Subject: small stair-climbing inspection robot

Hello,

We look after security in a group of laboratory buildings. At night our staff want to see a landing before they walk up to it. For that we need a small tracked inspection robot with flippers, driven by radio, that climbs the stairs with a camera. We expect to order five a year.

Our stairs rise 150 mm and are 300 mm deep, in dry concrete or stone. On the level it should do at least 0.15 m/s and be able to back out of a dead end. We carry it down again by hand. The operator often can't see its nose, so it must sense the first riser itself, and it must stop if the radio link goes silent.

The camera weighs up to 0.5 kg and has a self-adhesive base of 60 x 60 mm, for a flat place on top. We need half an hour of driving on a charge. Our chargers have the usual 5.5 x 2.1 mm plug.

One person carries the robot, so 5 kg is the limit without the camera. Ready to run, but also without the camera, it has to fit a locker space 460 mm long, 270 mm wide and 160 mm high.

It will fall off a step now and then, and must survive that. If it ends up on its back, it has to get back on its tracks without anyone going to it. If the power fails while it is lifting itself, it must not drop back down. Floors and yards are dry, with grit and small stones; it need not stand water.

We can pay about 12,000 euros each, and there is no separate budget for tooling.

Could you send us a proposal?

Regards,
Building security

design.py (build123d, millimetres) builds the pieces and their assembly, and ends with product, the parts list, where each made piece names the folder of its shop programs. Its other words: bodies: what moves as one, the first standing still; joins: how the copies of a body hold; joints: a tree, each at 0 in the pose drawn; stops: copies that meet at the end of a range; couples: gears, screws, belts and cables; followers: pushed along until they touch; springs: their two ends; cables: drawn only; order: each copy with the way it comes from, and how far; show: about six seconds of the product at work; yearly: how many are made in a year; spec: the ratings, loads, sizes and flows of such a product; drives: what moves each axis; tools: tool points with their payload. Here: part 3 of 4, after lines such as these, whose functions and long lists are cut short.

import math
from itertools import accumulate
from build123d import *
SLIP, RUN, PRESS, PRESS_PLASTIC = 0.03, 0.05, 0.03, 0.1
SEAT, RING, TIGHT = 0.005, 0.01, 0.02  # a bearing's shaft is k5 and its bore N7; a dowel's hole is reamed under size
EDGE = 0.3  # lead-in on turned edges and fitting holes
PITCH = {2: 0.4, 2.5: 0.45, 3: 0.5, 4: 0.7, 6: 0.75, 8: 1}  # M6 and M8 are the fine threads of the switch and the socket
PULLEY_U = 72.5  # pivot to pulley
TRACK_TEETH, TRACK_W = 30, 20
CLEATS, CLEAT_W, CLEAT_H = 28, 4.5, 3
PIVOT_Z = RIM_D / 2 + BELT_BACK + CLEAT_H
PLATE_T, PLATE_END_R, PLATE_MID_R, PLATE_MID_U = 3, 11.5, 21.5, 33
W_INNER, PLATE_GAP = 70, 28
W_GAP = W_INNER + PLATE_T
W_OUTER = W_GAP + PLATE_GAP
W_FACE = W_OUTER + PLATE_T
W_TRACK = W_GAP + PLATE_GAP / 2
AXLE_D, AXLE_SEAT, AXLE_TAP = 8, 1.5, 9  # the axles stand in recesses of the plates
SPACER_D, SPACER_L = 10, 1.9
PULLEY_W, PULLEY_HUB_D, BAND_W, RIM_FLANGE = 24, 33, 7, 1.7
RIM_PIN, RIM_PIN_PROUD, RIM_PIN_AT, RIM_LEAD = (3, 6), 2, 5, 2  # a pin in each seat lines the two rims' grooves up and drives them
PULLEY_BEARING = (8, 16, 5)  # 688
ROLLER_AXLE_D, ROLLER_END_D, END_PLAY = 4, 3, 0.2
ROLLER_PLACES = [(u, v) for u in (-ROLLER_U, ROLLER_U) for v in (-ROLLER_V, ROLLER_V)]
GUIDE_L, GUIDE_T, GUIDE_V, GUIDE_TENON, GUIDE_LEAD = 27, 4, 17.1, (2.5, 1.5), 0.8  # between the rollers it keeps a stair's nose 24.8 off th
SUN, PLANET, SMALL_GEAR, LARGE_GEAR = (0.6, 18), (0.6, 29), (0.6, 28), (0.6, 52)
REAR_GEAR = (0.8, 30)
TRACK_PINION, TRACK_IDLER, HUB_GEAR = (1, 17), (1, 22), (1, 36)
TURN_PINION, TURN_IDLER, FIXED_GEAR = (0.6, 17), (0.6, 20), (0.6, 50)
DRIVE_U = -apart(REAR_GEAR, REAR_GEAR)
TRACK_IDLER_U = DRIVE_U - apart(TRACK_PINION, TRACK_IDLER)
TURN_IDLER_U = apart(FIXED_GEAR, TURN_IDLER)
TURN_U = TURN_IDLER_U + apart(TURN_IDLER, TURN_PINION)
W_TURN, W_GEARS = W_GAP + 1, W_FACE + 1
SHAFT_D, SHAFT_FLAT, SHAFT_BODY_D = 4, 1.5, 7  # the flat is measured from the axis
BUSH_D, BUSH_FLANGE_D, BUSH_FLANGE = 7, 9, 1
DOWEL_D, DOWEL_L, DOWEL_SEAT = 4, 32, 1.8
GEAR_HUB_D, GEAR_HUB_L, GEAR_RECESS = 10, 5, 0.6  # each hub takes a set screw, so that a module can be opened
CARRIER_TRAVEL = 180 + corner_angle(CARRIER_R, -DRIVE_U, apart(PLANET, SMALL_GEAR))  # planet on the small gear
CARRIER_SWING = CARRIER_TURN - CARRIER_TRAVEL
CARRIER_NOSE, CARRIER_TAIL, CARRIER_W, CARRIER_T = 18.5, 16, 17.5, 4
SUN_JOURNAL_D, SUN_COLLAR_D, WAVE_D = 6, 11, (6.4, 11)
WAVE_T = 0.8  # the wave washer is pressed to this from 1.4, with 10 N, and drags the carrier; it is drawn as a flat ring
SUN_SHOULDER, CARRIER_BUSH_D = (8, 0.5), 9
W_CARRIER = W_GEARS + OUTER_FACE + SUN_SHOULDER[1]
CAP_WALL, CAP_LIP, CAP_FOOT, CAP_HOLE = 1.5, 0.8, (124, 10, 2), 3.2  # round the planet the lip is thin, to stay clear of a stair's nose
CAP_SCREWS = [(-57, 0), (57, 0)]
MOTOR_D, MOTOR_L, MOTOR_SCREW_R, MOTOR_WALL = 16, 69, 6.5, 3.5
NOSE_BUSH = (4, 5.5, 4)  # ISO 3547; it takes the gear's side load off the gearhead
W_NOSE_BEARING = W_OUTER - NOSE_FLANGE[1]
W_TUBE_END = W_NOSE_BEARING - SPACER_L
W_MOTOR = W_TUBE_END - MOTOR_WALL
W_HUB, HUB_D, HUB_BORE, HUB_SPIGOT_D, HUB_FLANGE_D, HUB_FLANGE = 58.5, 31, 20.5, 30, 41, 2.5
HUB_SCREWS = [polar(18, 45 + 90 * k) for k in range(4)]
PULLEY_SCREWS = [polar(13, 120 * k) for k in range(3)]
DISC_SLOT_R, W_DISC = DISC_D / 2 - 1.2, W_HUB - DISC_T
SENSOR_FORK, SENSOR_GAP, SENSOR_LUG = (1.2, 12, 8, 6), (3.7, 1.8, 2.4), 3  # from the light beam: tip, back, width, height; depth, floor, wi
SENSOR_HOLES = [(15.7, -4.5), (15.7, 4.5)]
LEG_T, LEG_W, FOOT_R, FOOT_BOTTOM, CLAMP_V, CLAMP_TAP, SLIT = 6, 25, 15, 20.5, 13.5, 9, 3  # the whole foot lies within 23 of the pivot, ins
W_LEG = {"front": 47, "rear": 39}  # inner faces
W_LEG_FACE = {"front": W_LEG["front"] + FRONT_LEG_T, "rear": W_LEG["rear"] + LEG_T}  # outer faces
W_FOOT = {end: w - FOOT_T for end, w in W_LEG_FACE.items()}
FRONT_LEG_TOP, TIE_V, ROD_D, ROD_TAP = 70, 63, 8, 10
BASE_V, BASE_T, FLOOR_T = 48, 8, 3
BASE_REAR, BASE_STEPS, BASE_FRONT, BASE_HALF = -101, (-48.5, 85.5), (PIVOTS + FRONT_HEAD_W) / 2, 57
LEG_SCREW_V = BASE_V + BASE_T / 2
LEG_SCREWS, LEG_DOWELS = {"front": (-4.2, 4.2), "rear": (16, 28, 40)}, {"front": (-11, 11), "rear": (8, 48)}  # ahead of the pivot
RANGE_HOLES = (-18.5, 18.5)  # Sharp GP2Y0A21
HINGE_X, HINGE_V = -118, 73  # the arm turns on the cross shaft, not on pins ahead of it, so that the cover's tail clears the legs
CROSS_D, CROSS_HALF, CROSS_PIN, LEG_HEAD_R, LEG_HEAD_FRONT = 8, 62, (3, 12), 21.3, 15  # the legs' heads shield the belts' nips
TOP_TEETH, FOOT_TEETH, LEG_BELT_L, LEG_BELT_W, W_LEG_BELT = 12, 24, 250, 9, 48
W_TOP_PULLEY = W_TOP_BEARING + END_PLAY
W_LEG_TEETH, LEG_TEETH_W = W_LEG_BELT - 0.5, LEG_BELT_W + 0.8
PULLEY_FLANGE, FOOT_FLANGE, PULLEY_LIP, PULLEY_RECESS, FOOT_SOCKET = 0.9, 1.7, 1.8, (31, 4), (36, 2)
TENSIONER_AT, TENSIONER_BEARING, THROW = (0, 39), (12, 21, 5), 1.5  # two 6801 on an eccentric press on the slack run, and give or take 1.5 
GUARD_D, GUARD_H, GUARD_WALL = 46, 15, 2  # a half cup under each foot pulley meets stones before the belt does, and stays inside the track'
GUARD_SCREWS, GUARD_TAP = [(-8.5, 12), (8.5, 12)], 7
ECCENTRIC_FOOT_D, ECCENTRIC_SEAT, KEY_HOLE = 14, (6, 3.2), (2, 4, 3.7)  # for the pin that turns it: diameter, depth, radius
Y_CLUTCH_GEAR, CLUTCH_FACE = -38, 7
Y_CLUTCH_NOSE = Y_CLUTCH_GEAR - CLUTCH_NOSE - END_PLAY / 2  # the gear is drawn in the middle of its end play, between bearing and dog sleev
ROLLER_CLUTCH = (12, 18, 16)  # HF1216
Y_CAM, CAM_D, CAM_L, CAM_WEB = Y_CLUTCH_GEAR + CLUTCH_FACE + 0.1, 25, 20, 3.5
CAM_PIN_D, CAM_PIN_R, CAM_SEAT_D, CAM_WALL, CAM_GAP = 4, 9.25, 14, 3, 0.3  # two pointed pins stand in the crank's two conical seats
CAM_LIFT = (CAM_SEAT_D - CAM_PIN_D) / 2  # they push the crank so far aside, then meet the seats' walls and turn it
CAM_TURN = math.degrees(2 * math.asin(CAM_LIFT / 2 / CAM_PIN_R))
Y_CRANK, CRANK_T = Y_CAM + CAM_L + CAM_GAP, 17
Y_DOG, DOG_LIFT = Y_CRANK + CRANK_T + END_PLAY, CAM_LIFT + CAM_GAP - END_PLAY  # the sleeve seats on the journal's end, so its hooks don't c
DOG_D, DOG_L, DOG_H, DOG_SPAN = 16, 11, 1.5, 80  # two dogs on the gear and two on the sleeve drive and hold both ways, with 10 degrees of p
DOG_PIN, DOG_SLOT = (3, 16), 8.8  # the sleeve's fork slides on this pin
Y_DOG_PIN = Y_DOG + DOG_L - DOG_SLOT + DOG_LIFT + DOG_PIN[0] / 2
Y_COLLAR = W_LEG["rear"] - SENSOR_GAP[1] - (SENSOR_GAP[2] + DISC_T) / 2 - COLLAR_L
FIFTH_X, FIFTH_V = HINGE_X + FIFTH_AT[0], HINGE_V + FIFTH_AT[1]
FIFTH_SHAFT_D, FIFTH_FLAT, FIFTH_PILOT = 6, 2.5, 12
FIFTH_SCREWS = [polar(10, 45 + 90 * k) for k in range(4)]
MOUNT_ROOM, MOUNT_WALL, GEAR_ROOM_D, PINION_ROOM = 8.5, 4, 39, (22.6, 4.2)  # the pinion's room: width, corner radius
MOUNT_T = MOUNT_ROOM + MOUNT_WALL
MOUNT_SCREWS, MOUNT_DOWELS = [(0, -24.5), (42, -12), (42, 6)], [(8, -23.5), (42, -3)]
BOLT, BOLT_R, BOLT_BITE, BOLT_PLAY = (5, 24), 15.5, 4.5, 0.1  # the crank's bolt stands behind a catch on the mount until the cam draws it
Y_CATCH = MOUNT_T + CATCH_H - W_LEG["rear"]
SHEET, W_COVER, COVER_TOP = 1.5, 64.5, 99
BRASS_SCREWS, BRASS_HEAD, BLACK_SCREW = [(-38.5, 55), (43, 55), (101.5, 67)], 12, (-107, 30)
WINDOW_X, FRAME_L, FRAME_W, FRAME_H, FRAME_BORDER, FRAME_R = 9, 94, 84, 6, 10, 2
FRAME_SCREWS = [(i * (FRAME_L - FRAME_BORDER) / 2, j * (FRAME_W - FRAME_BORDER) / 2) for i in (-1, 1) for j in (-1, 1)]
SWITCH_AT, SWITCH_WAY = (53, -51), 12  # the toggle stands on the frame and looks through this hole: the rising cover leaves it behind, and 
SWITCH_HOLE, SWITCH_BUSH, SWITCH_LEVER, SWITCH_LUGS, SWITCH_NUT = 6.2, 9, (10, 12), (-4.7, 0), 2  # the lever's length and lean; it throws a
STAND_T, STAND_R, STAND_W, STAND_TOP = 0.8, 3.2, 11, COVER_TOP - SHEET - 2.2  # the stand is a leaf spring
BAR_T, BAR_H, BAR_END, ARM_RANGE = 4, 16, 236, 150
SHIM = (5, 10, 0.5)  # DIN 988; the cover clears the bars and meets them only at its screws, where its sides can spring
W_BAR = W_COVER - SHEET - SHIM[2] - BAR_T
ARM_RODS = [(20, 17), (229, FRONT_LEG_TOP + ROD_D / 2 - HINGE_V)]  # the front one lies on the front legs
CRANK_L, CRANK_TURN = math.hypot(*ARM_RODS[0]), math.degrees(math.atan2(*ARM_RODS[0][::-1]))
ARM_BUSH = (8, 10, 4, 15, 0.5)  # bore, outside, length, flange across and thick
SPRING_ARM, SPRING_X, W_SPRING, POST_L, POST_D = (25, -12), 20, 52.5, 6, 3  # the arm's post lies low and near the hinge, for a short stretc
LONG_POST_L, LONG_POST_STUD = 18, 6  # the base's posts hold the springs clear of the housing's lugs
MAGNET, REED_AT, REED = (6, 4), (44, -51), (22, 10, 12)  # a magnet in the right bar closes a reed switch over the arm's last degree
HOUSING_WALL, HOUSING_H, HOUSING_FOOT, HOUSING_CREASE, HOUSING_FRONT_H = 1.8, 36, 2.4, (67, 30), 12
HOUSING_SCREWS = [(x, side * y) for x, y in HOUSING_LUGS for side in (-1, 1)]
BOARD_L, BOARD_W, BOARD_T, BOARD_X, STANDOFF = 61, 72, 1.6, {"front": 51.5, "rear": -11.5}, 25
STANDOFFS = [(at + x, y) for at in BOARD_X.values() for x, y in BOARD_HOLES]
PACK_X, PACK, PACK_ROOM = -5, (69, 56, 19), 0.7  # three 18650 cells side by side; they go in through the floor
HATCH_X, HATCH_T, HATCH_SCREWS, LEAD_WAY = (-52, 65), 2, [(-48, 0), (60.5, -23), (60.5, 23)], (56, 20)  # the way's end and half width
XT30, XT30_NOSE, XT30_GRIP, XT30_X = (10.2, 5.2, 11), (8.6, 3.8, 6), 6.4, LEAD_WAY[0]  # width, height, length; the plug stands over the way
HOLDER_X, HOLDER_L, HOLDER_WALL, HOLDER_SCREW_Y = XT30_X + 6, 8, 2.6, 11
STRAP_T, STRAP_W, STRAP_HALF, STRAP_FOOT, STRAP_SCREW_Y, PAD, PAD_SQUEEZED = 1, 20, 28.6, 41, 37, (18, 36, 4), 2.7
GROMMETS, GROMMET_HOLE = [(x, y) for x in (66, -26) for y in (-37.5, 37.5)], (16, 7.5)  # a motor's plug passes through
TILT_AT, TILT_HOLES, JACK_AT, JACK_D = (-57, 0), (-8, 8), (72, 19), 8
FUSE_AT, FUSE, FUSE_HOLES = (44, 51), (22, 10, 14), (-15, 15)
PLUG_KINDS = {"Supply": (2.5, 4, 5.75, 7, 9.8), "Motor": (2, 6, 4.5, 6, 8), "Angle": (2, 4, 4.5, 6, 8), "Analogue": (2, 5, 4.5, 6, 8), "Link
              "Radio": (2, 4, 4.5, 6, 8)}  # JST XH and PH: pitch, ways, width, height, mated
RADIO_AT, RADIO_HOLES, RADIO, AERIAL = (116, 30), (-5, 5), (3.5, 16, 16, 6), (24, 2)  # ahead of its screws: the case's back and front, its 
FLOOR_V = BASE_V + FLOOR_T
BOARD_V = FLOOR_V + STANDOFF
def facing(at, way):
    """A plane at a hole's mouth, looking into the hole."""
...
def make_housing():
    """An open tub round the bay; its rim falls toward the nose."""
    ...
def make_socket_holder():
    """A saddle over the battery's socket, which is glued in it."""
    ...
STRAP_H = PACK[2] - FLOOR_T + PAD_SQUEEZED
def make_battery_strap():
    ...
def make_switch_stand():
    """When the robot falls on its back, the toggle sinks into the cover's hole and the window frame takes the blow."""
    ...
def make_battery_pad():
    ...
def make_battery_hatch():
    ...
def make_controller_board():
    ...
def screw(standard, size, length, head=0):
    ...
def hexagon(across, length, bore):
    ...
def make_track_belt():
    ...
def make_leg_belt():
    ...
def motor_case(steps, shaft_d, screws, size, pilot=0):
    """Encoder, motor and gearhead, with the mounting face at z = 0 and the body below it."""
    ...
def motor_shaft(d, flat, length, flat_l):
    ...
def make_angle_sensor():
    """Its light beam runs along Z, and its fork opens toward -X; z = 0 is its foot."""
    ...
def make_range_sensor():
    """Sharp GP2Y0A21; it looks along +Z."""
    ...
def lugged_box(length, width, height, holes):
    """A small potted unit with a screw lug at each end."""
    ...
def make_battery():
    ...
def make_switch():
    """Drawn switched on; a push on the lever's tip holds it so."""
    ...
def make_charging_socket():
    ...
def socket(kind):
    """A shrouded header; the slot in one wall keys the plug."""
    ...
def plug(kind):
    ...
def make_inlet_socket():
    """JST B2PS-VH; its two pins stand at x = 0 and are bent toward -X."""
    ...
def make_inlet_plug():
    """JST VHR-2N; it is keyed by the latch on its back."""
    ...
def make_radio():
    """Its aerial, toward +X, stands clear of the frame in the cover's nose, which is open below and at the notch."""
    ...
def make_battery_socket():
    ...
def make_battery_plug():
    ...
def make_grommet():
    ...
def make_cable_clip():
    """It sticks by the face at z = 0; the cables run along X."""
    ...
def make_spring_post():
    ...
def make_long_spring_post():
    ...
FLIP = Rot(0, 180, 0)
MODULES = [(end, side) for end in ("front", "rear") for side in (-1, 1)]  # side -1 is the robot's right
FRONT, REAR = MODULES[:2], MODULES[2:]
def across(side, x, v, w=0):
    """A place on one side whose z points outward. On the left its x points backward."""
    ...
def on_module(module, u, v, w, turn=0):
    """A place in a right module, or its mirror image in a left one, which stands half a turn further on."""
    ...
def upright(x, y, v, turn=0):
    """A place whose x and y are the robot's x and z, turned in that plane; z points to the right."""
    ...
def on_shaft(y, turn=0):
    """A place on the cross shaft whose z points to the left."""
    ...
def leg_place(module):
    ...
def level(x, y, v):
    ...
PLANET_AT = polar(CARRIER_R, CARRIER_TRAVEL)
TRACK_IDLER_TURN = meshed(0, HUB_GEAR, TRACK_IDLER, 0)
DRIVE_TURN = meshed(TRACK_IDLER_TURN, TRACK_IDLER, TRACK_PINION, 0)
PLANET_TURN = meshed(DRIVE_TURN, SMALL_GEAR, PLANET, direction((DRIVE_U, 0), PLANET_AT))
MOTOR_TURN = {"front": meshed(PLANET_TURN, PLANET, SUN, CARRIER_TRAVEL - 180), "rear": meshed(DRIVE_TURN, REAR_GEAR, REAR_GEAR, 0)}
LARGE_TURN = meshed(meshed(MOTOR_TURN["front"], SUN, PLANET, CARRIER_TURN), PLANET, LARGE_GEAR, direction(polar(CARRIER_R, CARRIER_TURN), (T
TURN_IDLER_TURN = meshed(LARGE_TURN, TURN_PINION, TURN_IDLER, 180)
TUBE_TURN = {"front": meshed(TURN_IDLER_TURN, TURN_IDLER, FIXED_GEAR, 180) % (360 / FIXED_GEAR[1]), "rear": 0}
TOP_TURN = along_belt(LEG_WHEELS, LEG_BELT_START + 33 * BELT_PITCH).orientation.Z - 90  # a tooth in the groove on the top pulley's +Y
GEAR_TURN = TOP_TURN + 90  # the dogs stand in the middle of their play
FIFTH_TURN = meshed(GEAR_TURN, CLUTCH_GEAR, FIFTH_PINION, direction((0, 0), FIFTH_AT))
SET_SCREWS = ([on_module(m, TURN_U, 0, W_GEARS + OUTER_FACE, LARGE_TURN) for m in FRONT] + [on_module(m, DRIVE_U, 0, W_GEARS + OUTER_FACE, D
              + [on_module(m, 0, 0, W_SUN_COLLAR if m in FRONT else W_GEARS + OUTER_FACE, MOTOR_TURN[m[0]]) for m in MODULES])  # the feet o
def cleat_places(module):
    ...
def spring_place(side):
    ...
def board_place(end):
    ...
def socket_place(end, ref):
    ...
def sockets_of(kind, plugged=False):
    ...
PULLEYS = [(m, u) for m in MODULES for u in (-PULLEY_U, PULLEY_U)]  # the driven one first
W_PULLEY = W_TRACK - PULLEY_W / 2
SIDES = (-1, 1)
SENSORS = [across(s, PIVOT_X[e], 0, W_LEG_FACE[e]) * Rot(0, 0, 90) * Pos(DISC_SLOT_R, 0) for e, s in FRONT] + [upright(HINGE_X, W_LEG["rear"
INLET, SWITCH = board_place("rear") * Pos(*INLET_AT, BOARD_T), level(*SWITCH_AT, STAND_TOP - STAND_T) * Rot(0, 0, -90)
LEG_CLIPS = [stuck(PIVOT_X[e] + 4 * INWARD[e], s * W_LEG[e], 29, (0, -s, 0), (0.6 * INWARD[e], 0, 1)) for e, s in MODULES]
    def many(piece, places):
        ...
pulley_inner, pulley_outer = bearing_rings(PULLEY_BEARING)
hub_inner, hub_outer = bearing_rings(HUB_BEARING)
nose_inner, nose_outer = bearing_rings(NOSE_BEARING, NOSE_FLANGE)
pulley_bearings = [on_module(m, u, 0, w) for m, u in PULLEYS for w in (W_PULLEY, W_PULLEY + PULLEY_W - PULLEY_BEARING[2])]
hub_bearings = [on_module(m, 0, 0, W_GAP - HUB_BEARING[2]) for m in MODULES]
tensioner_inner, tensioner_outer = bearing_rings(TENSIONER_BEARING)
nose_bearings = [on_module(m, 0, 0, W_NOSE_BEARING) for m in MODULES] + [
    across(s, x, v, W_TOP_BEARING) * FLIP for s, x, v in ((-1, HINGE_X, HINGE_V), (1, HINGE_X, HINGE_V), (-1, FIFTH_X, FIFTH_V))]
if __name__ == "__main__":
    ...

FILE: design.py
    tensioners = [across(s, PIVOT_X[e] + TENSIONER_AT[0], TENSIONER_AT[1], W_LEG_FACE[e]) for e, s in REAR]
    tensioner_bearings = [p * Pos(0, 0, ECCENTRIC[0][1] + k * TENSIONER_BEARING[2]) for p in tensioners for k in (0, 1)]
    shaft_places = [(m, DRIVE_U) for m in MODULES] + [(m, TURN_U) for m in FRONT]
    travel_case = motor_case([(MOTOR_D - 1, 8), (MOTOR_D - 0.1, 40), (MOTOR_D, MOTOR_L - 48)], SHAFT_D, MOTOR_SCREWS, 2)
    travel_shaft = lambda flat: motor_shaft(SHAFT_D, SHAFT_FLAT, W_GEARS + flat - W_MOTOR, flat)
    mount_place, fifth_place = on_shaft(-W_LEG["rear"]), upright(FIFTH_X, MOUNT_T - W_LEG["rear"], FIFTH_V)
    pinion_place, sunk = upright(FIFTH_X, Y_CLUTCH_GEAR + CLUTCH_FACE, FIFTH_V, FIFTH_TURN), (COUNTERSINK - 6.72) / 2
    top_pulleys = [upright(HINGE_X, -W_TOP_PULLEY, HINGE_V, TOP_TURN), upright(HINGE_X, W_TOP_PULLEY, HINGE_V, TOP_TURN) * FLIP]
    foot_pulleys = [on_module(m, 0, 0, 0) for m in REAR]
    guards = [across(s, PIVOT_X[e], 0, W_LEG_FACE[e]) for e, s in REAR]
    xt30_place = Location(Plane(origin=(XT30_X, 0, PIVOT_Z + FLOOR_V + XT30[1] / 2), x_dir=(0, 1, 0), z_dir=(1, 0, 0)))
    range_place = Location(Plane(origin=(BASE_FRONT, 0, PIVOT_Z + LEG_SCREW_V), x_dir=(0, 1, 0), z_dir=(1, 0, 0)))

    assembly = Compound(children=[
        level(0, 0, BASE_V) * make_base_frame(),  # Base frame-1
        *many(make_front_leg(), [leg_place(m) for m in FRONT]),  # Front leg
        leg_place(REAR[0]) * make_motor_leg(),  # Motor leg-1
        leg_place(REAR[1]) * make_rear_leg(),  # Rear leg-1
        *many(turned([LEG_DOWEL]), [across(s, PIVOT_X[e] + u, LEG_SCREW_V, W_LEG[e] - LEG_DOWEL_DEEP + 0.5) for e, s in MODULES for u in LEG_DOWELS[e]]
              + [mount_place * Pos(*p, 0.5 - LEG_T) for p in in_mount(MOUNT_DOWELS)]),  # Leg dowel
        *many(screw("ISO7380", 4, 16), [across(s, PIVOT_X[e] + u, LEG_SCREW_V, W_LEG_FACE[e]) for e, s in MODULES for u in LEG_SCREWS[e]]
              + [across(s, PIVOT_X[e], TIE_V, W_LEG_FACE[e]) for e, s in FRONT]),  # Leg screw
        *many(screw("ISO4762", 3, 20), [leg_place(m) * facing(at, way).location * FLIP for m in MODULES for at, way in CLAMP_SCREWS]),  # Clamp screw
        upright(PIVOT_X["front"], W_LEG["front"], TIE_V) * make_tie_bar(),  # Tie bar-1

        *many(make_front_motor_tube(), [on_module(m, 0, 0, W_FOOT["front"], TUBE_TURN["front"]) for m in FRONT]),  # Front motor tube
        *many(make_rear_motor_tube(), [on_module(m, 0, 0, W_FOOT["rear"]) for m in REAR]),  # Rear motor tube
        *many(turned([(NOSE_BUSH[1] + TIGHT, NOSE_BUSH[2])], NOSE_BUSH[0], 0.2), [on_module(m, 0, 0, W_NOSE_BEARING) for m in MODULES]),  # Nose bush
        *many(travel_case, [on_module(m, 0, 0, W_MOTOR, TUBE_TURN["front"]) for m in FRONT]),  # Front motor
        *many(travel_case, [on_module(m, 0, 0, W_MOTOR) for m in REAR]),  # Rear motor
        *many(travel_shaft(length_of(SUN_BLANK + SUN_COLLAR)), [on_module(m, 0, 0, W_MOTOR, MOTOR_TURN["front"]) for m in FRONT]),  # Front motor shaft
        *many(travel_shaft(length_of(REAR_BLANK)), [on_module(m, 0, 0, W_MOTOR, MOTOR_TURN["rear"]) for m in REAR]),  # Rear motor shaft
        *many(screw("ISO4762", 2, 5), [on_module(m, 0, 0, W_TUBE_END - MOTOR_SCREW_SEAT[1], TUBE_TURN[m[0]]) * Pos(*p) for m in MODULES for p in MOTOR_SCREWS]),  # Motor screw
        *many(make_pivot_hub(), [on_module(m, 0, 0, W_HUB) for m in MODULES]),  # Pivot hub
        *many(make_angle_disc(), [on_module(m, 0, 0, W_DISC) for m in FRONT]),  # Angle disc
        *many(screw("ISO7380", 2.5, 6), [on_module(m, *p, W_INNER - HUB_FLANGE) * FLIP for m in MODULES for p in HUB_SCREWS]
              + [on_module(m, *p, W_DISC) * FLIP for m in FRONT for p in PULLEY_SCREWS]),  # Hub screw
        *many(hub_inner, hub_bearings),  # Hub bearing inner
        *many(hub_outer, hub_bearings),  # Hub bearing outer
        *many(nose_inner, nose_bearings),  # Flanged bearing inner
        *many(nose_outer, nose_bearings),  # Flanged bearing outer

        *many(make_front_inner_plate(), [on_module(m, 0, 0, W_INNER) for m in FRONT]),  # Front inner plate
        *many(make_rear_inner_plate(), [on_module(m, 0, 0, W_INNER) for m in REAR]),  # Rear inner plate
        on_module(FRONT[0], 0, 0, W_OUTER) * make_right_clutch_plate(),  # Right clutch plate-1
        on_module(FRONT[1], 0, 0, W_OUTER) * make_left_clutch_plate(),  # Left clutch plate-1
        *many(make_rear_outer_plate(), [on_module(m, 0, 0, W_OUTER) for m in REAR]),  # Rear outer plate
        *many(make_pulley_axle(), [on_module(m, u, 0, W_GAP - AXLE_SEAT) for m, u in PULLEYS]),  # Pulley axle
        *many(screw("ISO7380", 4, 8), [p for m, u in PULLEYS for p in (on_module(m, u, 0, W_INNER) * FLIP, on_module(m, u, 0, W_FACE))]),  # Axle screw
        *many(make_spacer(), [on_module(m, u, 0, w) for m, u in PULLEYS for w in (W_PULLEY - SPACER_L, W_PULLEY + PULLEY_W)] + [on_module(m, 0, 0, W_TUBE_END) for m in MODULES]),  # Spacer
        *many(make_distance_tube(), [on_module(m, u, 0, W_PULLEY + PULLEY_BEARING[2]) for m, u in PULLEYS]),  # Distance tube
        *many(pulley_inner, pulley_bearings),  # Pulley bearing inner
        *many(pulley_outer, pulley_bearings),  # Pulley bearing outer
        *many(make_drive_hub(), [on_module(m, -PULLEY_U, 0, W_PULLEY) for m in MODULES]),  # Drive hub
        *many(make_idler_hub(), [on_module(m, PULLEY_U, 0, W_PULLEY) for m in MODULES]),  # Idler hub
        *many(make_pulley_rim(), [on_module(m, u, 0, W_TRACK) * turn * Pos(0, 0, BAND_W / 2) for m, u in PULLEYS for turn in (Rot(180, 0, 0), Rot())]),  # Pulley rim
        *many(turned([RIM_PIN]), [on_module(m, u + RIM_PIN_FOOT, 0, W_PULLEY + z) * Rot(0, 90, 0) for m, u in PULLEYS for z in RIM_PIN_Z]),  # Rim pin
        *many(make_roller_axle(), [on_module(m, *p, W_INNER) for m in MODULES for p in ROLLER_PLACES]),  # Roller axle
        *many(make_roller(), [on_module(m, *p, W_GAP + END_PLAY) for m in MODULES for p in ROLLER_PLACES]),  # Roller
        *many(make_belt_guide(), [on_module(m, 0, 0, W_TRACK, turn) * Pos(0, GUIDE_V) * Rot(-90, 0, 0) for m in MODULES for turn in (0, 180)]),  # Belt guide
        *many(make_track_belt(), [on_module(m, -PULLEY_U, 0, W_TRACK - TRACK_W / 2) for m in MODULES]),  # Track belt
        *many(make_cleat(), [p for m in MODULES for p in cleat_places(m)]),  # Cleat

        *many(turned([(BUSH_FLANGE_D, BUSH_FLANGE), (BUSH_D + PRESS, PLATE_T)], SHAFT_D),
              [p for m, u in shaft_places for p in (on_module(m, u, 0, W_GAP + BUSH_FLANGE) * FLIP, on_module(m, u, 0, W_OUTER - BUSH_FLANGE))]),  # Shaft bush
        *many(turned([(DOWEL_D, DOWEL_L)], edge=0.4), [on_module(m, u, 0, W_INNER + 0.3) for m, u in [(m, TRACK_IDLER_U) for m in MODULES] + [(m, TURN_IDLER_U) for m in FRONT]]),  # Idler pin
        *many(make_track_idler(), [on_module(m, TRACK_IDLER_U, 0, W_GAP + END_PLAY, TRACK_IDLER_TURN) for m in MODULES]),  # Track idler
        *many(make_drive_shaft(), [on_module(m, DRIVE_U, 0, W_INNER, DRIVE_TURN) for m in MODULES]),  # Drive shaft
        *many(make_turn_idler(), [on_module(m, TURN_IDLER_U, 0, W_GAP + END_PLAY, TURN_IDLER_TURN) for m in FRONT]),  # Turn idler
        *many(make_turn_shaft(), [on_module(m, TURN_U, 0, W_INNER, LARGE_TURN) for m in FRONT]),  # Turn shaft
        *many(make_rear_gear(), [p for m in REAR for p in (on_module(m, 0, 0, W_GEARS, MOTOR_TURN["rear"]), on_module(m, DRIVE_U, 0, W_GEARS, DRIVE_TURN))]),  # Rear gear
        *many(make_small_gear(), [on_module(m, DRIVE_U, 0, W_GEARS, DRIVE_TURN) for m in FRONT]),  # Small gear
        *many(make_large_gear(), [on_module(m, TURN_U, 0, W_GEARS, LARGE_TURN) for m in FRONT]),  # Large gear
        *many(screw("ISO4026", 3, 3), [p * Pos(SHAFT_FLAT - SLIP / 2 + 3, 0, GEAR_HUB_L / 2) * Rot(0, 90, 0) for p in SET_SCREWS]),  # Gear set screw
        *many(make_sun_gear(), [on_module(m, 0, 0, W_GEARS, MOTOR_TURN["front"]) for m in FRONT]),  # Sun gear
        *many(turned([(WAVE_D[1], WAVE_T)], WAVE_D[0], 0), [on_module(m, 0, 0, W_CARRIER + CARRIER_T) for m in FRONT]),  # Wave washer
        *many(make_carrier(), [on_module(m, 0, 0, W_CARRIER, CARRIER_TRAVEL) for m in FRONT]),  # Carrier
        *many(turned([(CARRIER_BUSH_D + PRESS, CARRIER_T)], SUN_JOURNAL_D, 0.2), [on_module(m, 0, 0, W_CARRIER) for m in FRONT]),  # Carrier bush
        *many(make_sun_collar(), [on_module(m, 0, 0, W_SUN_COLLAR, MOTOR_TURN["front"]) for m in FRONT]),  # Sun collar
        *many(make_planet_pin(), [on_module(m, *PLANET_AT, W_PLANET_PIN) for m in FRONT]),  # Planet pin
        *many(make_planet_gear(), [on_module(m, *PLANET_AT, W_GEARS, PLANET_TURN) for m in FRONT]),  # Planet gear
        *many(make_gear_cap(), [on_module(m, 0, 0, W_FACE) for m in MODULES]),  # Gear cap
        *many(screw("ISO7380", 3, 5), [on_module(m, *p, W_FACE + CAP_FOOT[2]) for m in MODULES for p in CAP_SCREWS]),  # Gear cap screw
        *many(make_angle_sensor(), SENSORS),  # Angle sensor
        *many(screw("ISO4762", 2.5, 8), [p * Pos(*at, SENSOR_LUG) for p in SENSORS for at in SENSOR_HOLES]),  # Sensor screw

        upright(HINGE_X, CROSS_HALF, HINGE_V, TOP_TURN) * make_cross_shaft(),  # Cross shaft-1
        on_shaft(Y_CLUTCH_NOSE, GEAR_TURN) * make_clutch_gear(),  # Clutch gear-1
        on_shaft(Y_CAM, CRANK_TURN) * make_lifting_cam(),  # Lifting cam-1
        on_shaft(Y_CAM + EDGE) * turned([ROLLER_CLUTCH[1:]], ROLLER_CLUTCH[1] - 2),  # Clutch cup-1
        on_shaft(Y_CAM + EDGE) * turned([(ROLLER_CLUTCH[1] - 2.05, ROLLER_CLUTCH[2])], ROLLER_CLUTCH[0]),  # Clutch rollers-1
        on_shaft(Y_DOG - DOG_H, TOP_TURN) * make_dog_sleeve(),  # Dog sleeve-1
        on_shaft(Y_DOG_PIN, TOP_TURN) * Rot(90, 0, 0) * Pos(0, 0, -DOG_PIN[1] / 2) * turned([DOG_PIN]),  # Dog pin-1
        on_shaft(Y_DOG + DOG_L) * make_dog_spring(),  # Dog spring-1
        on_shaft(Y_COLLAR, 90) * make_shaft_collar(),  # Shaft collar-1
        on_shaft(Y_COLLAR + COLLAR_SCREW_Z, 90) * Rot(0, 90, 0) * Pos(0, 0, (CROSS_D - SLIP) / 2 + 4) * screw("ISO4026", 4, 4),  # Collar set screw-1
        *many(make_top_pulley(), top_pulleys),  # Top pulley
        *many(turned([(CROSS_PIN[0] + TIGHT, CROSS_PIN[1])], 0.6 * CROSS_PIN[0], 0.2), [p * Pos(0, -CROSS_PIN[1] / 2, W_CROSS_PIN - W_TOP_PULLEY) * Rot(-90, 0, 0) for p in top_pulleys]),  # Pulley pin
        *many(make_foot_pulley(), [p * Pos(0, 0, W_LEG_TEETH) for p in foot_pulleys]),  # Foot pulley
        *many(screw("ISO4762", 2.5, 12), [p * Pos(*at, W_LEG_TEETH + PULLEY_RECESS[1]) * FLIP for p in foot_pulleys for at in PULLEY_SCREWS]),  # Short cap screw
        *many(make_leg_belt(), [upright(PIVOT_X["rear"], s * (W_LEG_BELT + LEG_BELT_W / 2) + LEG_BELT_W / 2, 0) for s in SIDES]),  # Leg belt
        *many(make_belt_guard(), guards),  # Belt guard
        *many(screw("ISO10642", 3, 8), [p * Pos(*at, GUARD_WALL - sunk) for p in guards for at in GUARD_SCREWS]),  # Guard screw
        *many(make_belt_eccentric(), tensioners),  # Belt eccentric
        *many(tensioner_inner, tensioner_bearings),  # Tensioner bearing inner
        *many(tensioner_outer, tensioner_bearings),  # Tensioner bearing outer
        *many(screw("ISO4762", 3, 16), [p * Pos(0, THROW, length_of(ECCENTRIC) - ECCENTRIC_SEAT[1]) for p in tensioners]),  # Tensioner screw
        mount_place * make_motor_mount(),  # Motor mount-1
        fifth_place * motor_case([(20, 7), (22, 32), (26, 32)], FIFTH_SHAFT_D, FIFTH_SCREWS, 3, FIFTH_PILOT - 0.05),  # Fifth motor-1
        fifth_place * Rot(0, 0, FIFTH_TURN) * motor_shaft(FIFTH_SHAFT_D, FIFTH_FLAT, MOUNT_T + LEG_T, Y_CLUTCH_GEAR + CLUTCH_FACE + W_LEG["rear"] + LEG_T),  # Fifth motor shaft-1
        pinion_place * make_fifth_pinion(),  # Fifth pinion-1
        *many(screw("ISO10642", 3, 8), [fifth_place * Pos(*p, MOUNT_WALL - sunk) for p in FIFTH_SCREWS]),  # Fifth motor screw
        *many(screw("ISO7380", 3, 12), [mount_place * Pos(*p, -LEG_T) * FLIP for p in in_mount(MOUNT_SCREWS)]),  # Mount screw

        across(-1, HINGE_X, HINGE_V, W_BAR) * make_right_arm_bar(),  # Right arm bar-1
        across(1, HINGE_X, HINGE_V, W_BAR) * make_left_arm_bar(),  # Left arm bar-1
        *many(turned([ARM_BUSH[3:], (ARM_BUSH[1] + PRESS, ARM_BUSH[2])], ARM_BUSH[0], 0.2), [across(s, HINGE_X, HINGE_V, W_BAR - ARM_BUSH[4]) for s in SIDES]),  # Arm bush
        *many(make_arm_rod(), [upright(HINGE_X + u, W_BAR, HINGE_V + v) for u, v in ARM_RODS]),  # Arm rod
        *many(screw("ISO10642", 3, 10), [across(s, HINGE_X + u, HINGE_V + v, W_BAR + BAR_T - sunk) for s in SIDES for u, v in ARM_RODS]),  # Rod screw
        on_shaft(Y_CRANK, CRANK_TURN) * make_arm_crank(),  # Arm crank-1
        on_shaft(Y_CATCH - BOLT_BITE, CRANK_TURN) * Pos(BOLT_R, 0) * turned([BOLT], edge=0.5),  # Arm bolt-1
        across(-1, HINGE_X, HINGE_V, W_BAR) * Pos(*MAGNET_AT) * turned([MAGNET], edge=0.2),  # Arm magnet-1
        *many(turned([SHIM[1:]], SHIM[0], 0), [across(s, *p, W_BAR + BAR_T) for s in SIDES for p in (*BRASS_SCREWS, BLACK_SCREW)]),  # Cover shim
        *many(make_spring_post(), [across(s, HINGE_X + SPRING_ARM[0], HINGE_V + SPRING_ARM[1], W_BAR) * FLIP for s in SIDES]),  # Spring post
        *many(make_long_spring_post(), [level(*p, BASE_V + BASE_T) for p in BASE_POSTS]),  # Long spring post

        *many(make_return_spring(), [spring_place(s) for s in SIDES]),  # Return spring

        level(0, 0, 0) * make_cover_top(),  # Cover top-1
        *many(make_cover_side(), [upright(0, y, 0) for y in (SHEET - W_COVER, W_COVER)]),  # Cover side
        *many(screw("ISO7380", 4, 6, BRASS_HEAD), [across(s, *p, W_COVER) for s in SIDES for p in BRASS_SCREWS]),  # Cover screw
        *many(screw("ISO7380", 4, 6), [across(s, *BLACK_SCREW, W_COVER) for s in SIDES]),  # Skirt screw
        level(WINDOW_X, 0, COVER_TOP) * make_window_frame(),  # Window frame-1
        level(WINDOW_X, 0, COVER_TOP) * make_window_pane(),  # Window pane-1
        *many(screw("ISO7380", 3, 10), [level(WINDOW_X + x, y, COVER_TOP + FRAME_H) for x, y in FRAME_SCREWS]),  # Window screw
        *many(hexagon(5.5, 2.4, 3), [level(WINDOW_X + x, y, COVER_TOP - SHEET - 2.4) for x, y in FRAME_SCREWS]),  # Window nut

        level(*SWITCH_AT, BASE_V + BASE_T) * make_switch_stand(),  # Switch stand-1
        *many(screw("ISO7380", 3, 12), [level(*p, BASE_V) * FLIP for p in STAND_SCREWS]),  # Stand screw
        *many(hexagon(5.5, 2.4, 3), [level(*p, BASE_V + BASE_T + STAND_T) for p in STAND_SCREWS]),  # Stand nut
        SWITCH * make_switch(),  # Main switch-1
        *many(hexagon(8, SWITCH_NUT, 6), [level(*SWITCH_AT, STAND_TOP + k * SWITCH_NUT) for k in (0, 1)]),  # Switch nut
        level(0, 0, BASE_V + BASE_T) * make_housing(),  # Housing-1
        level(PACK_X, 0, BASE_V) * make_battery(),  # Battery-1
        level(0, 0, BASE_V - HATCH_T) * make_battery_hatch(),  # Battery hatch-1
        xt30_place * make_battery_socket(),  # Battery socket-1
        level(HOLDER_X, 0, FLOOR_V) * make_socket_holder(),  # Socket holder-1
        xt30_place * make_battery_plug(),  # Battery plug-1
        level(PACK_X, 0, FLOOR_V + STRAP_H - PAD[2]) * make_battery_pad(),  # Battery pad-1
        level(PACK_X, 0, FLOOR_V) * Rot(0, 0, 90) * make_battery_strap(),  # Battery strap-1
        *many(hexagon(5.5, STANDOFF, 3), [level(*p, FLOOR_V) for p in STANDOFFS]),  # Standoff
        *many(make_controller_board(), [board_place(end) for end in BOARD_X]),  # Controller board
        INLET * make_inlet_socket(),  # Inlet socket-1
        INLET * make_inlet_plug(),  # Inlet plug-1
        *many(socket("Supply"), [socket_place(*s) for s in sockets_of("Supply")]),  # Supply socket
        *many(plug("Supply"), [socket_place(*s) for s in sockets_of("Supply", plugged=True)]),  # Supply plug
        *many(socket("Motor"), [socket_place(*s) for s in sockets_of("Motor")]),  # Motor socket
        *many(plug("Motor"), [socket_place(*s) for s in sockets_of("Motor", plugged=True)]),  # Motor plug
        *many(socket("Angle"), [socket_place(*s) for s in sockets_of("Angle")]),  # Angle socket
        *many(plug("Angle"), [socket_place(*s) for s in sockets_of("Angle", plugged=True)]),  # Angle plug
        *many(socket("Analogue"), [socket_place(*s) for s in sockets_of("Analogue")]),  # Analogue socket
        *many(plug("Analogue"), [socket_place(*s) for s in sockets_of("Analogue", plugged=True)]),  # Analogue plug
        *many(socket("Link"), [socket_place(*s) for s in sockets_of("Link")]),  # Link socket
        *many(plug("Link"), [socket_place(*s) for s in sockets_of("Link", plugged=True)]),  # Link plug
        *many(socket("Radio"), [socket_place(*s) for s in sockets_of("Radio")]),  # Radio socket
        *many(plug("Radio"), [socket_place(*s) for s in sockets_of("Radio", plugged=True)]),  # Radio plug
        level(*RADIO_AT, BASE_V + BASE_T) * make_radio(),  # Radio-1
        level(*TILT_AT, BASE_V + BASE_T) * Rot(0, 0, 90) * lugged_box(9, 16, 6, TILT_HOLES),  # Accelerometer-1
        level(*REED_AT, BASE_V + BASE_T) * lugged_box(*REED, FUSE_HOLES),  # Arm switch-1
        level(*FUSE_AT, BASE_V + BASE_T) * lugged_box(*FUSE, FUSE_HOLES),  # Fuse holder-1
        range_place * make_range_sensor(),  # Range sensor-1
        level(*JACK_AT, BASE_V) * FLIP * make_charging_socket(),  # Charging socket-1
        *many(make_grommet(), [level(*p, BASE_V) for p in GROMMETS]),  # Grommet
        *many(make_cable_clip(), LEG_CLIPS),  # Cable clip
        *many(screw("ISO7380", 3, 8), [level(*p, BASE_V) * FLIP for p in STANDOFFS] + [level(*p, BOARD_V + BOARD_T) for p in STANDOFFS]
              + [level(*p, BASE_V + BASE_T + HOUSING_FOOT) for p in HOUSING_SCREWS] + [level(*p, BASE_V + BASE_T + 2) for p in UNIT_SCREWS]),  # Bay screw
        *many(screw("ISO7380", 3, 4), [level(*p, FLOOR_V + STRAP_T) for p in STRAP_SCREWS]),  # Strap screw
        *many(screw("ISO7380", 3, 5), [level(*p, FLOOR_V + HOLDER_WALL) for p in HOLDER_SCREWS] + [range_place * Pos(x, 0, 1.5) for x in RANGE_HOLES]
              + [level(*p, BASE_V - HATCH_T) * FLIP for p in HATCH_SCREWS]),  # Small screw
    ])


# ======== Product
BLACK, RED = "#1d1f23 anodised aluminium", "#a51f24 anodised aluminium"
STEEL, TOUGH, STAINLESS, ALU, ACETAL = "steel C45", "alloy steel 42CrMo4", "stainless steel 303", "aluminium 6061-T6", "acetal (POM)"
NAMES = ["front right", "front left", "rear right", "rear left"]
Y, UP, DOWN, LEFT, RIGHT = [0, 1, 0], [0, 0, 1], [0, 0, -1], [0, 1, 0], [0, -1, 0]


def thread(size, depth, at, way=(0, 0, 1), male=False):
    return {"male": male, "d": size, "pitch": PITCH[size], "from": list(at), "to": [a + depth * w for a, w in zip(at, way)]}


def of(piece, k, each=1):
    """The copies of a piece that belong to module k."""
    return [f"{piece}-{k * each + i + 1}" for i in range(each)]


def one(piece, k):
    return f"{piece}-{k + 1}"


def some(piece, first, last):
    return [f"{piece}-{i}" for i in range(first, last + 1)]


MADE = {
    "Base frame": (ALU, "aluminium"), "Front leg": (ALU, BLACK), "Rear leg": (ALU, BLACK), "Motor leg": (ALU, BLACK), "Tie bar": (ALU, "aluminium"),
    "Front motor tube": (STEEL, "blackened steel"), "Rear motor tube": (STEEL, "blackened steel"), "Pivot hub": (ALU, BLACK), "Angle disc": ("spring steel", "blackened steel"),
    "Front inner plate": (ALU, BLACK), "Rear inner plate": (ALU, BLACK), "Right clutch plate": (ALU, BLACK), "Left clutch plate": (ALU, BLACK), "Rear outer plate": (ALU, BLACK),
    "Pulley axle": (STAINLESS, "stainless steel"), "Spacer": ("brass C360", "brass"), "Distance tube": (ALU, "aluminium"),
    "Drive hub": ("PA6", "#1f3fb0 plastic"), "Idler hub": ("PA6", "#1f3fb0 plastic"),
    "Pulley rim": (ACETAL, "white plastic"), "Roller axle": (STAINLESS, "stainless steel"), "Roller": (ACETAL, "white plastic"), "Belt guide": (ACETAL, "black plastic"),
    "Cleat": ("rubber NR", "#3a3c40 rubber"),
    "Track idler": (ACETAL, "black plastic"), "Drive shaft": (STEEL, "blackened steel"), "Turn idler": ("brass C360", "brass"), "Turn shaft": (TOUGH, "zinc steel"),
    "Rear gear": (TOUGH, "#9a9c9a zinc steel"), "Small gear": (STEEL, "#56595d blackened steel"), "Large gear": ("aluminium 7075-T6", "aluminium"), "Sun gear": (STAINLESS, "stainless steel"),
    "Carrier": (ALU, "aluminium"), "Planet pin": (STAINLESS, "stainless steel"), "Planet gear": ("brass C360", "brass"), "Sun collar": (STEEL, "blackened steel"), "Gear cap": ("PETG", "black plastic"),
    "Cross shaft": (TOUGH, "blackened steel"), "Dog sleeve": ("case-hardening steel 16MnCr5", "steel"), "Clutch gear": ("case-hardening steel 16MnCr5", "steel"),
    "Lifting cam": (TOUGH, "blackened steel"), "Dog spring": ("spring steel", "steel"), "Belt eccentric": (STAINLESS, "stainless steel"),
    "Shaft collar": (STAINLESS, "stainless steel"), "Top pulley": (ALU, "aluminium"), "Foot pulley": (ALU, BLACK), "Belt guard": (ALU, BLACK), "Motor mount": (ALU, "aluminium"), "Fifth pinion": (STEEL, "blackened steel"),
    "Right arm bar": (ALU, RED), "Left arm bar": (ALU, RED), "Arm rod": (STAINLESS, "stainless steel"), "Arm crank": ("aluminium 7075-T6", "aluminium"),
    "Return spring": ("spring steel", "steel"), "Cover top": ("aluminium 5052-H32", "#e9ebeb paint"), "Cover side": ("aluminium 5052-H32", "#e9ebeb paint"),
    "Window frame": (ACETAL, "black plastic"), "Window pane": ("acrylic", "clear"), "Housing": ("PETG", "#e3d9bd plastic"),
    "Battery pad": ("foam", "black foam"), "Battery strap": ("aluminium 5052-H32", "aluminium"), "Battery hatch": ("aluminium 5052-H32", "aluminium"),
    "Switch stand": ("stainless spring steel 301", "stainless steel"), "Socket holder": ("PETG", "#e3d9bd plastic"), "Controller board": ("FR4", "green plastic"),
}
STANDARD = {  # screws in the modules, the legs and the arm are set with medium thread locker
    "Leg dowel": "ISO2338 3x12", "Leg screw": "ISO7380 M4x16", "Clamp screw": "ISO4762 M3x20", "Motor screw": "ISO4762 M2x5", "Hub screw": "ISO7380 M2.5x6",
    "Axle screw": "ISO7380 M4x8", "Pulley bearing inner": "BEARING 688", "Pulley bearing outer": "BEARING 688", "Gear set screw": "ISO4026 M3x3",
    "Rim pin": "ISO2338 3x6", "Short cap screw": "ISO4762 M2.5x12", "Sensor screw": "ISO4762 M2.5x8", "Arm magnet": "MAGNET 6x4",
    "Tensioner bearing inner": "BEARING 6801", "Tensioner bearing outer": "BEARING 6801", "Tensioner screw": "ISO4762 M3x16", "Guard screw": "ISO10642 M3x8",
    "Collar set screw": "ISO4026 M4x4", "Fifth motor screw": "ISO10642 M3x8", "Mount screw": "ISO7380 M3x12", "Rod screw": "ISO10642 M3x10",
    "Skirt screw": "ISO7380 M4x6", "Window screw": "ISO7380 M3x10", "Window nut": "ISO4032 M3", "Charging socket": "JACK 5.5x2.1",
    "Bay screw": "ISO7380 M3x8", "Small screw": "ISO7380 M3x5", "Strap screw": "ISO7380 M3x4", "Stand screw": "ISO7380 M3x12", "Stand nut": "ISO4032 M3", "Gear cap screw": "ISO7380 M3x5",
}
# The travel motors give 11 mN m and the fifth motor 13; about 70 and 55 per cent of that is left after their gearheads.
# The modules' own gears, on plain pins, pass on half of it to a front pivot and 60 per cent to a track.
FRONT_MOTOR = "DC motor 16 mm 12 V 10 W with 44:1 planetary gearhead and encoder"
REAR_MOTOR = "DC motor 16 mm 12 V 10 W with 62:1 planetary gearhead and encoder"
FIFTH_MOTOR = "DC motor 22 mm 12 V 14 W with 256:1 planetary gearhead and encoder"
UNITS = {  # catalogue name, material, finish, grams
    "Front motor": (FRONT_MOTOR, "steel", "steel", 72), "Front motor shaft": (FRONT_MOTOR, "steel", "steel", 3),
    "Rear motor": (REAR_MOTOR, "steel", "steel", 72), "Rear motor shaft": (REAR_MOTOR, "steel", "steel", 2.5),
    "Fifth motor": (FIFTH_MOTOR, "steel", "steel", 180), "Fifth motor shaft": (FIFTH_MOTOR, "steel", "steel", 6),
    "Hub bearing inner": ("ball bearing 6704-ZZ 20x27x4", "steel", "steel", 2), "Hub bearing outer": ("ball bearing 6704-ZZ 20x27x4", "steel", "steel", 4),
    "Flanged bearing inner": ("flanged ball bearing MF148-ZZ 8x14x4", "steel", "steel", 0.8), "Flanged bearing outer": ("flanged ball bearing MF148-ZZ 8x14x4", "steel", "steel", 1.6),
    "Clutch cup": ("drawn cup roller clutch HF1216", "steel", "steel", 6), "Clutch rollers": ("drawn cup roller clutch HF1216", "steel", "steel", 5),
    "Idler pin": ("hardened dowel pin ISO 8734 4x32", "steel", "steel", 3.1), "Dog pin": ("hardened dowel pin ISO 8734 3x16", "steel", "steel", 0.9),
    "Arm bolt": ("hardened dowel pin ISO 8734 5x24", "steel", "steel", 3.7), "Cover shim": ("shim ring DIN 988 5x10x0.5", "steel", "steel", 0.2),
    "Pulley pin": ("spring pin ISO 8752 3x12", "spring steel", "blackened steel", 0.4),
    "Track belt": ("timing belt HTD 440-5M-20", "rubber", "black rubber", 33), "Leg belt": ("high-power timing belt HTD 250-5M-9, 300 N", "rubber", "black rubber", 9),
    "Shaft bush": ("flanged sintered bronze bush 4x7x4", "bronze", "bronze", 0.9), "Carrier bush": ("sintered bronze bush 6x9x4", "bronze", "bronze", 1),
    "Wave washer": ("wave spring washer 6.4 x 11 x 0.15, free height 1.4", "spring steel", "blackened steel", 0.1),
    "Arm bush": ("flanged plain bush 8x10x4.5", "bronze", "bronze", 1.4), "Nose bush": ("wrapped plain bush ISO 3547 4x5.5x4", "bronze", "bronze", 0.35),
    "Angle sensor": ("slotted optical sensor 5 V, two channels", "plastic", "black plastic", 3), "Range sensor": ("infrared range sensor Sharp GP2Y0A21 5 V", "plastic", "black plastic", 4),
    "Accelerometer": ("three-axis accelerometer module ADXL335 5 V", "plastic", "black plastic", 3), "Fuse holder": ("blade fuse holder with 10 A fuse", "plastic", "black plastic", 9),
    "Battery": ("lithium-ion battery pack 11.1 V 2.5 Ah 15 A with balancing protection board and thermistor", "plastic", "blue plastic", 150),
    "Battery socket": ("connector socket XT30U-M 15 A", "plastic", "yellow plastic", 0.9), "Battery plug": ("connector plug XT30U-F 15 A", "plastic", "yellow plastic", 1),
    "Inlet socket": ("pin header JST B2PS-VH 10 A", "plastic", "white plastic", 0.7), "Inlet plug": ("crimp plug JST VHR-2N 10 A", "plastic", "white plastic", 0.6),
    "Radio": ("serial radio module 2.4 GHz 5 V with printed aerial, in a screw-on case", "plastic", "green plastic", 3), "Arm switch": ("reed switch in a screw-on case", "plastic", "black plastic", 4),
    "Cable clip": ("self-adhesive cable clip", "plastic", "black plastic", 0.2),
    "Cover screw": ("mushroom head socket screw M4x6, head 12", "steel", "brass", 2.1), "Spring post": ("spring anchor post M3", "steel", "stainless steel", 1.2),
    "Long spring post": ("spring anchor post M3, 18 to the groove", "steel", "stainless steel", 3.9),
    "Main switch": ("toggle switch 30 V 10 A with M6x0.75 bush", "steel", "chrome", 5), "Switch nut": ("panel nut M6x0.75", "steel", "chrome", 0.4),
    "Standoff": ("hexagon standoff M3x25, tapped both ends", "brass", "brass", 4), "Grommet": ("oval rubber grommet for a 16 x 7.5 hole in 3 mm", "rubber", "black rubber", 0.5),
}
for kind, (pitch, ways, *_) in PLUG_KINDS.items():
    series = "XH" if pitch == 2.5 else "PH"
    UNITS[f"{kind} socket"] = (f"pin header JST B{ways}B-{series}", "plastic", "white plastic", 0.1 * ways)
    UNITS[f"{kind} plug"] = (f"crimp plug JST {series}{'P' if pitch == 2.5 else 'R'}-{ways}", "plastic", "white plastic", 0.1 * ways)
pieces = {name: {"folder": name.lower().replace(" ", "_"), "material": material, "finish": finish} for name, (material, finish) in MADE.items()}
pieces |= {name: {"bought": bought} for name, bought in STANDARD.items()}
pieces |= {name: dict(zip(("bought", "material", "finish", "grams"), unit)) for name, unit in UNITS.items()}
for name, finish in (("Axle screw", "brass"), ("Window screw", "brass"), ("Skirt screw", "blackened steel"), ("Hub screw", "blackened steel")):
    pieces[name]["finish"] = finish
for name, threads in {
    "Front motor": [thread(2, 5, (*p, 0), DOWN) for p in MOTOR_SCREWS], "Rear motor": [thread(2, 5, (*p, 0), DOWN) for p in MOTOR_SCREWS],
    "Fifth motor": [thread(3, 5, (*p, 0), DOWN) for p in FIFTH_SCREWS],
    "Main switch": [thread(6, SWITCH_BUSH, (0, 0, 0), male=True)], "Switch nut": [thread(6, SWITCH_NUT, (0, 0, 0))],
    "Cover screw": [thread(4, 6, (0, 0, 0), DOWN, male=True)], "Spring post": [thread(3, 4, (0, 0, 0), DOWN, male=True)], "Standoff": [thread(3, STANDOFF, (0, 0, 0))],
    "Long spring post": [thread(3, LONG_POST_STUD, (0, 0, 0), DOWN, male=True)],
}.items():
    pieces[name]["threads"] = threads

bodies, joins, joints, couples, stops, drives, order = {"frame": ["Base frame-1"]}, [], [], [], [], [], []


def hinge(name, on, copies, at, axis=Y, **more):
    bodies[name] = copies
    joints.append({"name": name, "type": "hinge", "on": on, "moves": name, "at": list(at), "axis": axis, **more})


def slide(name, on, copies, at, travel):
    bodies[name] = copies
    joints.append({"name": name, "type": "slide", "on": on, "moves": name, "at": list(at), "axis": LEFT, "range": [0, travel]})


def mesh(follows, drive, gear, driver, between):
    couples.append({"follows": follows, "drive": drive, "ratio": -driver[1] / gear[1], "between": between})


def join(kind, host, copies):
    joins.extend([copy, host, kind] for copy in copies)


def put(copies, way, travel=40):
    return {"put": copies if isinstance(copies, list) else [copies], "from": list(way), "travel": travel}


def group(name, first, *steps):
    return {"group": name, "steps": [{"put": [first]}, *steps]}


def set_screw(k):
    """The step that puts a gear's set screw in."""
    return put(one("Gear set screw", k), (SET_SCREWS[k] * Pos(1, 0)).position - SET_SCREWS[k].position, 8)


def bearing(kind, k):
    return [one(f"{kind} bearing inner", k), one(f"{kind} bearing outer", k)]


LEGS = ["Front leg-1", "Front leg-2", "Motor leg-1", "Rear leg-1"]
for k, (module, name) in enumerate(zip(MODULES, NAMES)):
    (end, side), front, j = module, k < 2, k % 2
    at = lambda u, v=0, w=W_TRACK: on_module(module, u, v, w).position
    out, inward, ahead = [0, side, 0], [0, -side, 0], [-side, 0, 0]
    inner = one(f"{end.title()} inner plate", j)
    outer = ("Right clutch plate-1", "Left clutch plate-1")[j] if front else one("Rear outer plate", j)
    tube, motor, rotor = (one(f"{end.title()} motor{part}", j) for part in (" tube", "", " shaft"))
    bushes = of("Shaft bush", k, 2) + of("Shaft bush", 4 + k, 2) * front
    pins = [one("Idler pin", k)] + [one("Idler pin", 4 + k)] * front
    on_hub = one("Angle disc" if front else "Foot pulley", j)
    hub_end_screws = some("Hub screw", 17 + 3 * j, 19 + 3 * j) if front else of("Short cap screw", j, 3)
    hubs, belt, cleats = [one("Drive hub", k), one("Idler hub", k)], one("Track belt", k), of("Cleat", k, CLEATS)
    rims, axles, axle_screws, spacers = of("Pulley rim", k, 4), of("Pulley axle", k, 2), of("Axle screw", k, 4), of("Spacer", k, 4)
    rollers, roller_axles, guides, rim_pins = of("Roller", k, 4), of("Roller axle", k, 4), of("Belt guide", k, 2), of("Rim pin", k, 4)
    cap, cap_screws = one("Gear cap", k), of("Gear cap screw", k, 2)
    first_gear, second_gear = (one("Sun gear", k), one("Small gear", k)) if front else of("Rear gear", j, 2)
    pivot, track = f"{name} pivot", f"{name} track"

    hinge(pivot, "frame", [inner, outer, one("Pivot hub", k), on_hub, *hub_end_screws, *of("Hub screw", k, 4), one("Hub bearing outer", k), one("Flanged bearing outer", k), *bushes, *pins,
                           *axles, *axle_screws, *spacers, *of("Distance tube", k, 2), *of("Pulley bearing inner", k, 4), *roller_axles, *guides, belt, *cleats, cap, *cap_screws], at(0))
    for i, (body, u) in enumerate(((track, -PULLEY_U), (f"{name} idler pulley", PULLEY_U))):
        pressed = rims[2 * i:2 * i + 2] + rim_pins[2 * i:2 * i + 2] + of("Pulley bearing outer", 2 * k + i, 2)
        hinge(body, pivot, [hubs[i], *pressed], at(u))
        join("press", hubs[i], pressed)
    for i, place in enumerate(ROLLER_PLACES):
        hinge(f"{name} roller {i + 1}", pivot, [rollers[i]], at(*place))
    hinge(f"{name} track idler", pivot, [one("Track idler", k)], at(TRACK_IDLER_U))
    hinge(f"{name} drive shaft", pivot, [one("Drive shaft", k), second_gear, one("Gear set screw", 2 + k)], at(DRIVE_U))
    couples += [{"follows": f"{name} idler pulley", "drive": track, "between": [rims[2 + i], rims[i]], "belt": belt} for i in (0, 1)]
    mesh(f"{name} track idler", track, TRACK_IDLER, HUB_GEAR, [one("Track idler", k), hubs[0]])
    mesh(f"{name} drive shaft", f"{name} track idler", TRACK_PINION, TRACK_IDLER, [one("Drive shaft", k), one("Track idler", k)])
    join("press", inner, bushes[::2] + pins)
    join("press", outer, bushes[1::2] + [one("Flanged bearing outer", k)])
    join("press", one("Pivot hub", k), [one("Hub bearing outer", k)])
    join("press", tube, [one("Hub bearing inner", k), one("Flanged bearing inner", k), one("Nose bush", k)])
    join("clamp", LEGS[k], [tube])
    join("glue", LEGS[k], [one("Cable clip", k)])
    join("glue", belt, cleats)
    # The motor stands in the leg, so it turns with the pivot too. A front one drives its track or its pivot, never both at once
    drives.append({"joint": track, "by": [motor, rotor], "rated": 0.5, "peak": 0.8, "speed": 480, "with": pivot if front else "rear right pivot"})

    steps = [put("@" + name + " motor", out, 90)]
    if front:
        clutch, carrier, pin, planet, large = f"{name} clutch", one("Carrier", k), one("Planet pin", k), one("Planet gear", k), one("Large gear", k)
        # A front track is driven forward only. The rear tracks reverse the robot and brake it downhill, with the carrier parked between its stops.
        hinge(clutch, pivot, [carrier, pin, one("Carrier bush", k)], at(0, 0, W_CARRIER), RIGHT, range=[0, CARRIER_SWING], holds_by=[one("Wave washer", k), carrier])
        hinge(f"{name} planet", clutch, [planet], at(*PLANET_AT, W_GEARS))
        hinge(f"{name} turn idler", pivot, [one("Turn idler", k)], at(TURN_IDLER_U))
        hinge(f"{name} turn shaft", pivot, [one("Turn shaft", k), large, one("Gear set screw", k)], at(TURN_U))
        stops += [{"joint": clutch, "at": angle, "between": [pin, outer]} for angle in (0, CARRIER_SWING)]
        mesh(f"{name} planet", f"{name} drive shaft", PLANET, SMALL_GEAR, [planet, second_gear])
        mesh(f"{name} motor", f"{name} planet", SUN, PLANET, [first_gear, planet])
        couples.append({"follows": f"{name} turn idler", "drive": pivot, "ratio": FIXED_GEAR[1] / TURN_IDLER[1], "between": [one("Turn idler", k), tube]})
        mesh(f"{name} turn shaft", f"{name} turn idler", TURN_PINION, TURN_IDLER, [one("Turn shaft", k), one("Turn idler", k)])
        join("press", carrier, [one("Carrier bush", k), pin])
        drives.append({"joint": pivot, "by": [motor, rotor], "rated": 1.1, "peak": 1.9, "speed": 60, "with": track})
        steps += [put(one("Turn idler", k), out), put(one("Turn shaft", k), out, 50)]
        order.append(group(f"{name} carrier", pin, put(planet, out), put(carrier, out), put(one("Carrier bush", k), out)))
    else:
        mesh(f"{name} motor", f"{name} drive shaft", REAR_GEAR, REAR_GEAR, [first_gear, second_gear])

    hinge(f"{name} motor", pivot, [rotor, first_gear, one("Gear set screw", 6 + k)] + [one("Sun collar", k), one("Wave washer", k)] * front, at(0))

    for i in (0, 1):
        n = 2 * k + i
        order.append(group(f"{name} pulley {i + 1}", hubs[i], put(rim_pins[2 * i:2 * i + 2], ahead, 10), put(rims[2 * i], inward), put(rims[2 * i + 1], out), put(bearing("Pulley", 2 * n), inward),
                           put(one("Distance tube", n), out), put(bearing("Pulley", 2 * n + 1), out), put(axles[i], out), put(spacers[2 * i], inward), put(spacers[2 * i + 1], out)))
    order += [
        group(f"{name} motor", tube, put(one("Nose bush", k), out), put([motor, rotor], inward, 90), put(of("Motor screw", k, 4), out)),
        group(f"{name} outer plate", outer, put(bushes[1::2], inward), put(bearing("Flanged", k), inward)),
        group(f"{name} module", inner, put(bushes[::2], out), put(one("Pivot hub", k), inward), put(of("Hub screw", k, 4), inward),
              put(bearing("Hub", k), out), put(on_hub, inward), put(hub_end_screws, inward), *[put(p, out) for p in pins[1:]], *steps,
              put(f"@{name} pulley 1", out), put(f"@{name} pulley 2", out), put(axle_screws[::2], inward),
              {"put": [one("Track idler", k)], "path": [[8 * a for a in ahead], [40 * o for o in out]]}, put(pins[0], out), put(one("Drive shaft", k), out, 50),
              put(rollers[::2], [0, 0, side]), put(rollers[1::2], [0, 0, -side]), put(roller_axles, out), put(guides, out),
              {"put": [belt], "in_place": "wound"}, put(cleats, out),  # the endless belt, its cleats bonded beforehand, is slipped on with the idler slid in
              put(one("Spacer", 16 + k), out), put(f"@{name} outer plate", out), put(axle_screws[1::2], out),
              put(second_gear, out), set_screw(2 + k), put(first_gear, out),
              *([put(large, out), set_screw(k), put(f"@{name} carrier", out), put(one("Wave washer", k), out), put(one("Sun collar", k), out)] if front else []), set_screw(6 + k),
              put(cap, out), put(cap_screws, out)),
    ]

HINGE = (HINGE_X, 0, PIVOT_Z + HINGE_V)
# Forward, the clutch gear's hooked dogs take the sleeve, the cross shaft and the rear modules along. The body's weight can't turn the gear back, with or
# without power: the loaded hooks keep the crank from sliding, so roller clutch, cam, crank and bolt lock the gear to the mount. Past upright the dogs' plain
# flanks bear, and the gearmotor lowers the body. A lift is always finished forward; the motor reverses only once the angle sensor shows the modules down.
# Backward, the roller clutch takes the cam along, which pushes crank and sleeve aside. At 11 degrees, within their play, the dogs part; at 15 the motor
# rests for normal travel, with the modules free and the cover still bolted; at 28 the bolt is drawn, and from 31 the cam lifts the arm.
hinge("cross shaft", "frame", ["Cross shaft-1", "Dog pin-1", "Shaft collar-1", "Collar set screw-1", *some("Top pulley", 1, 2), *some("Pulley pin", 1, 2), *some("Flanged bearing inner", 5, 6)], HINGE)
slide("dog", "cross shaft", ["Dog sleeve-1"], HINGE, DOG_LIFT)
hinge("clutch gear", "frame", ["Clutch gear-1", "Clutch rollers-1"], HINGE)
hinge("fifth motor", "frame", ["Fifth motor shaft-1", "Fifth pinion-1", "Flanged bearing inner-7"], (FIFTH_X, 0, PIVOT_Z + FIFTH_V))
hinge("recovery arm", "frame", ["Right arm bar-1", "Left arm bar-1", *some("Arm bush", 1, 2), *some("Arm rod", 1, 2), *some("Rod screw", 1, 4), *some("Spring post", 1, 2), "Arm magnet-1", *some("Cover shim", 1, 8),
                                "Cover top-1", *some("Cover side", 1, 2), *some("Cover screw", 1, 6), *some("Skirt screw", 1, 2), "Window frame-1", "Window pane-1", *some("Window screw", 1, 4),
                                *some("Window nut", 1, 4)], HINGE, RIGHT, range=[0, ARM_RANGE], after={"lifting cam": CAM_TURN})
hinge("lifting cam", "recovery arm", ["Lifting cam-1", "Clutch cup-1"], HINGE, RIGHT, range=[-CAM_TURN, CAM_TURN])
slide("crank", "recovery arm", ["Arm crank-1", "Arm bolt-1"], HINGE, CAM_LIFT + CAM_GAP)
for i, place in enumerate(across(s, PIVOT_X[e] + TENSIONER_AT[0], TENSIONER_AT[1], W_LEG_BELT) for e, s in REAR for _ in range(2)):
    hinge(f"tensioner {i + 1}", "frame", [one("Tensioner bearing outer", i)], place.position)
    join("press", one("Belt eccentric", i // 2), [one("Tensioner bearing inner", i)])
followers = [{"joint": "crank", "between": ["Arm crank-1", "Lifting cam-1"], "toward": -1}, {"joint": "dog", "between": ["Dog sleeve-1", "Arm crank-1"], "toward": -1},
             {"joint": "clutch gear", "between": ["Clutch gear-1", "Dog sleeve-1"], "pushed": True}]
stops += [{"joint": "recovery arm", "at": 0, "between": ["Arm rod-2", "Front leg-1"]}, {"joint": "recovery arm", "at": ARM_RANGE, "between": ["Arm bolt-1", "Motor mount-1"]}]
couples += [{"follows": "cross shaft", "drive": "rear right pivot", "between": ["Top pulley-1", "Foot pulley-1"], "belt": "Leg belt-1"},
            {"follows": "rear left pivot", "drive": "cross shaft", "between": ["Foot pulley-2", "Top pulley-2"], "belt": "Leg belt-2"}]
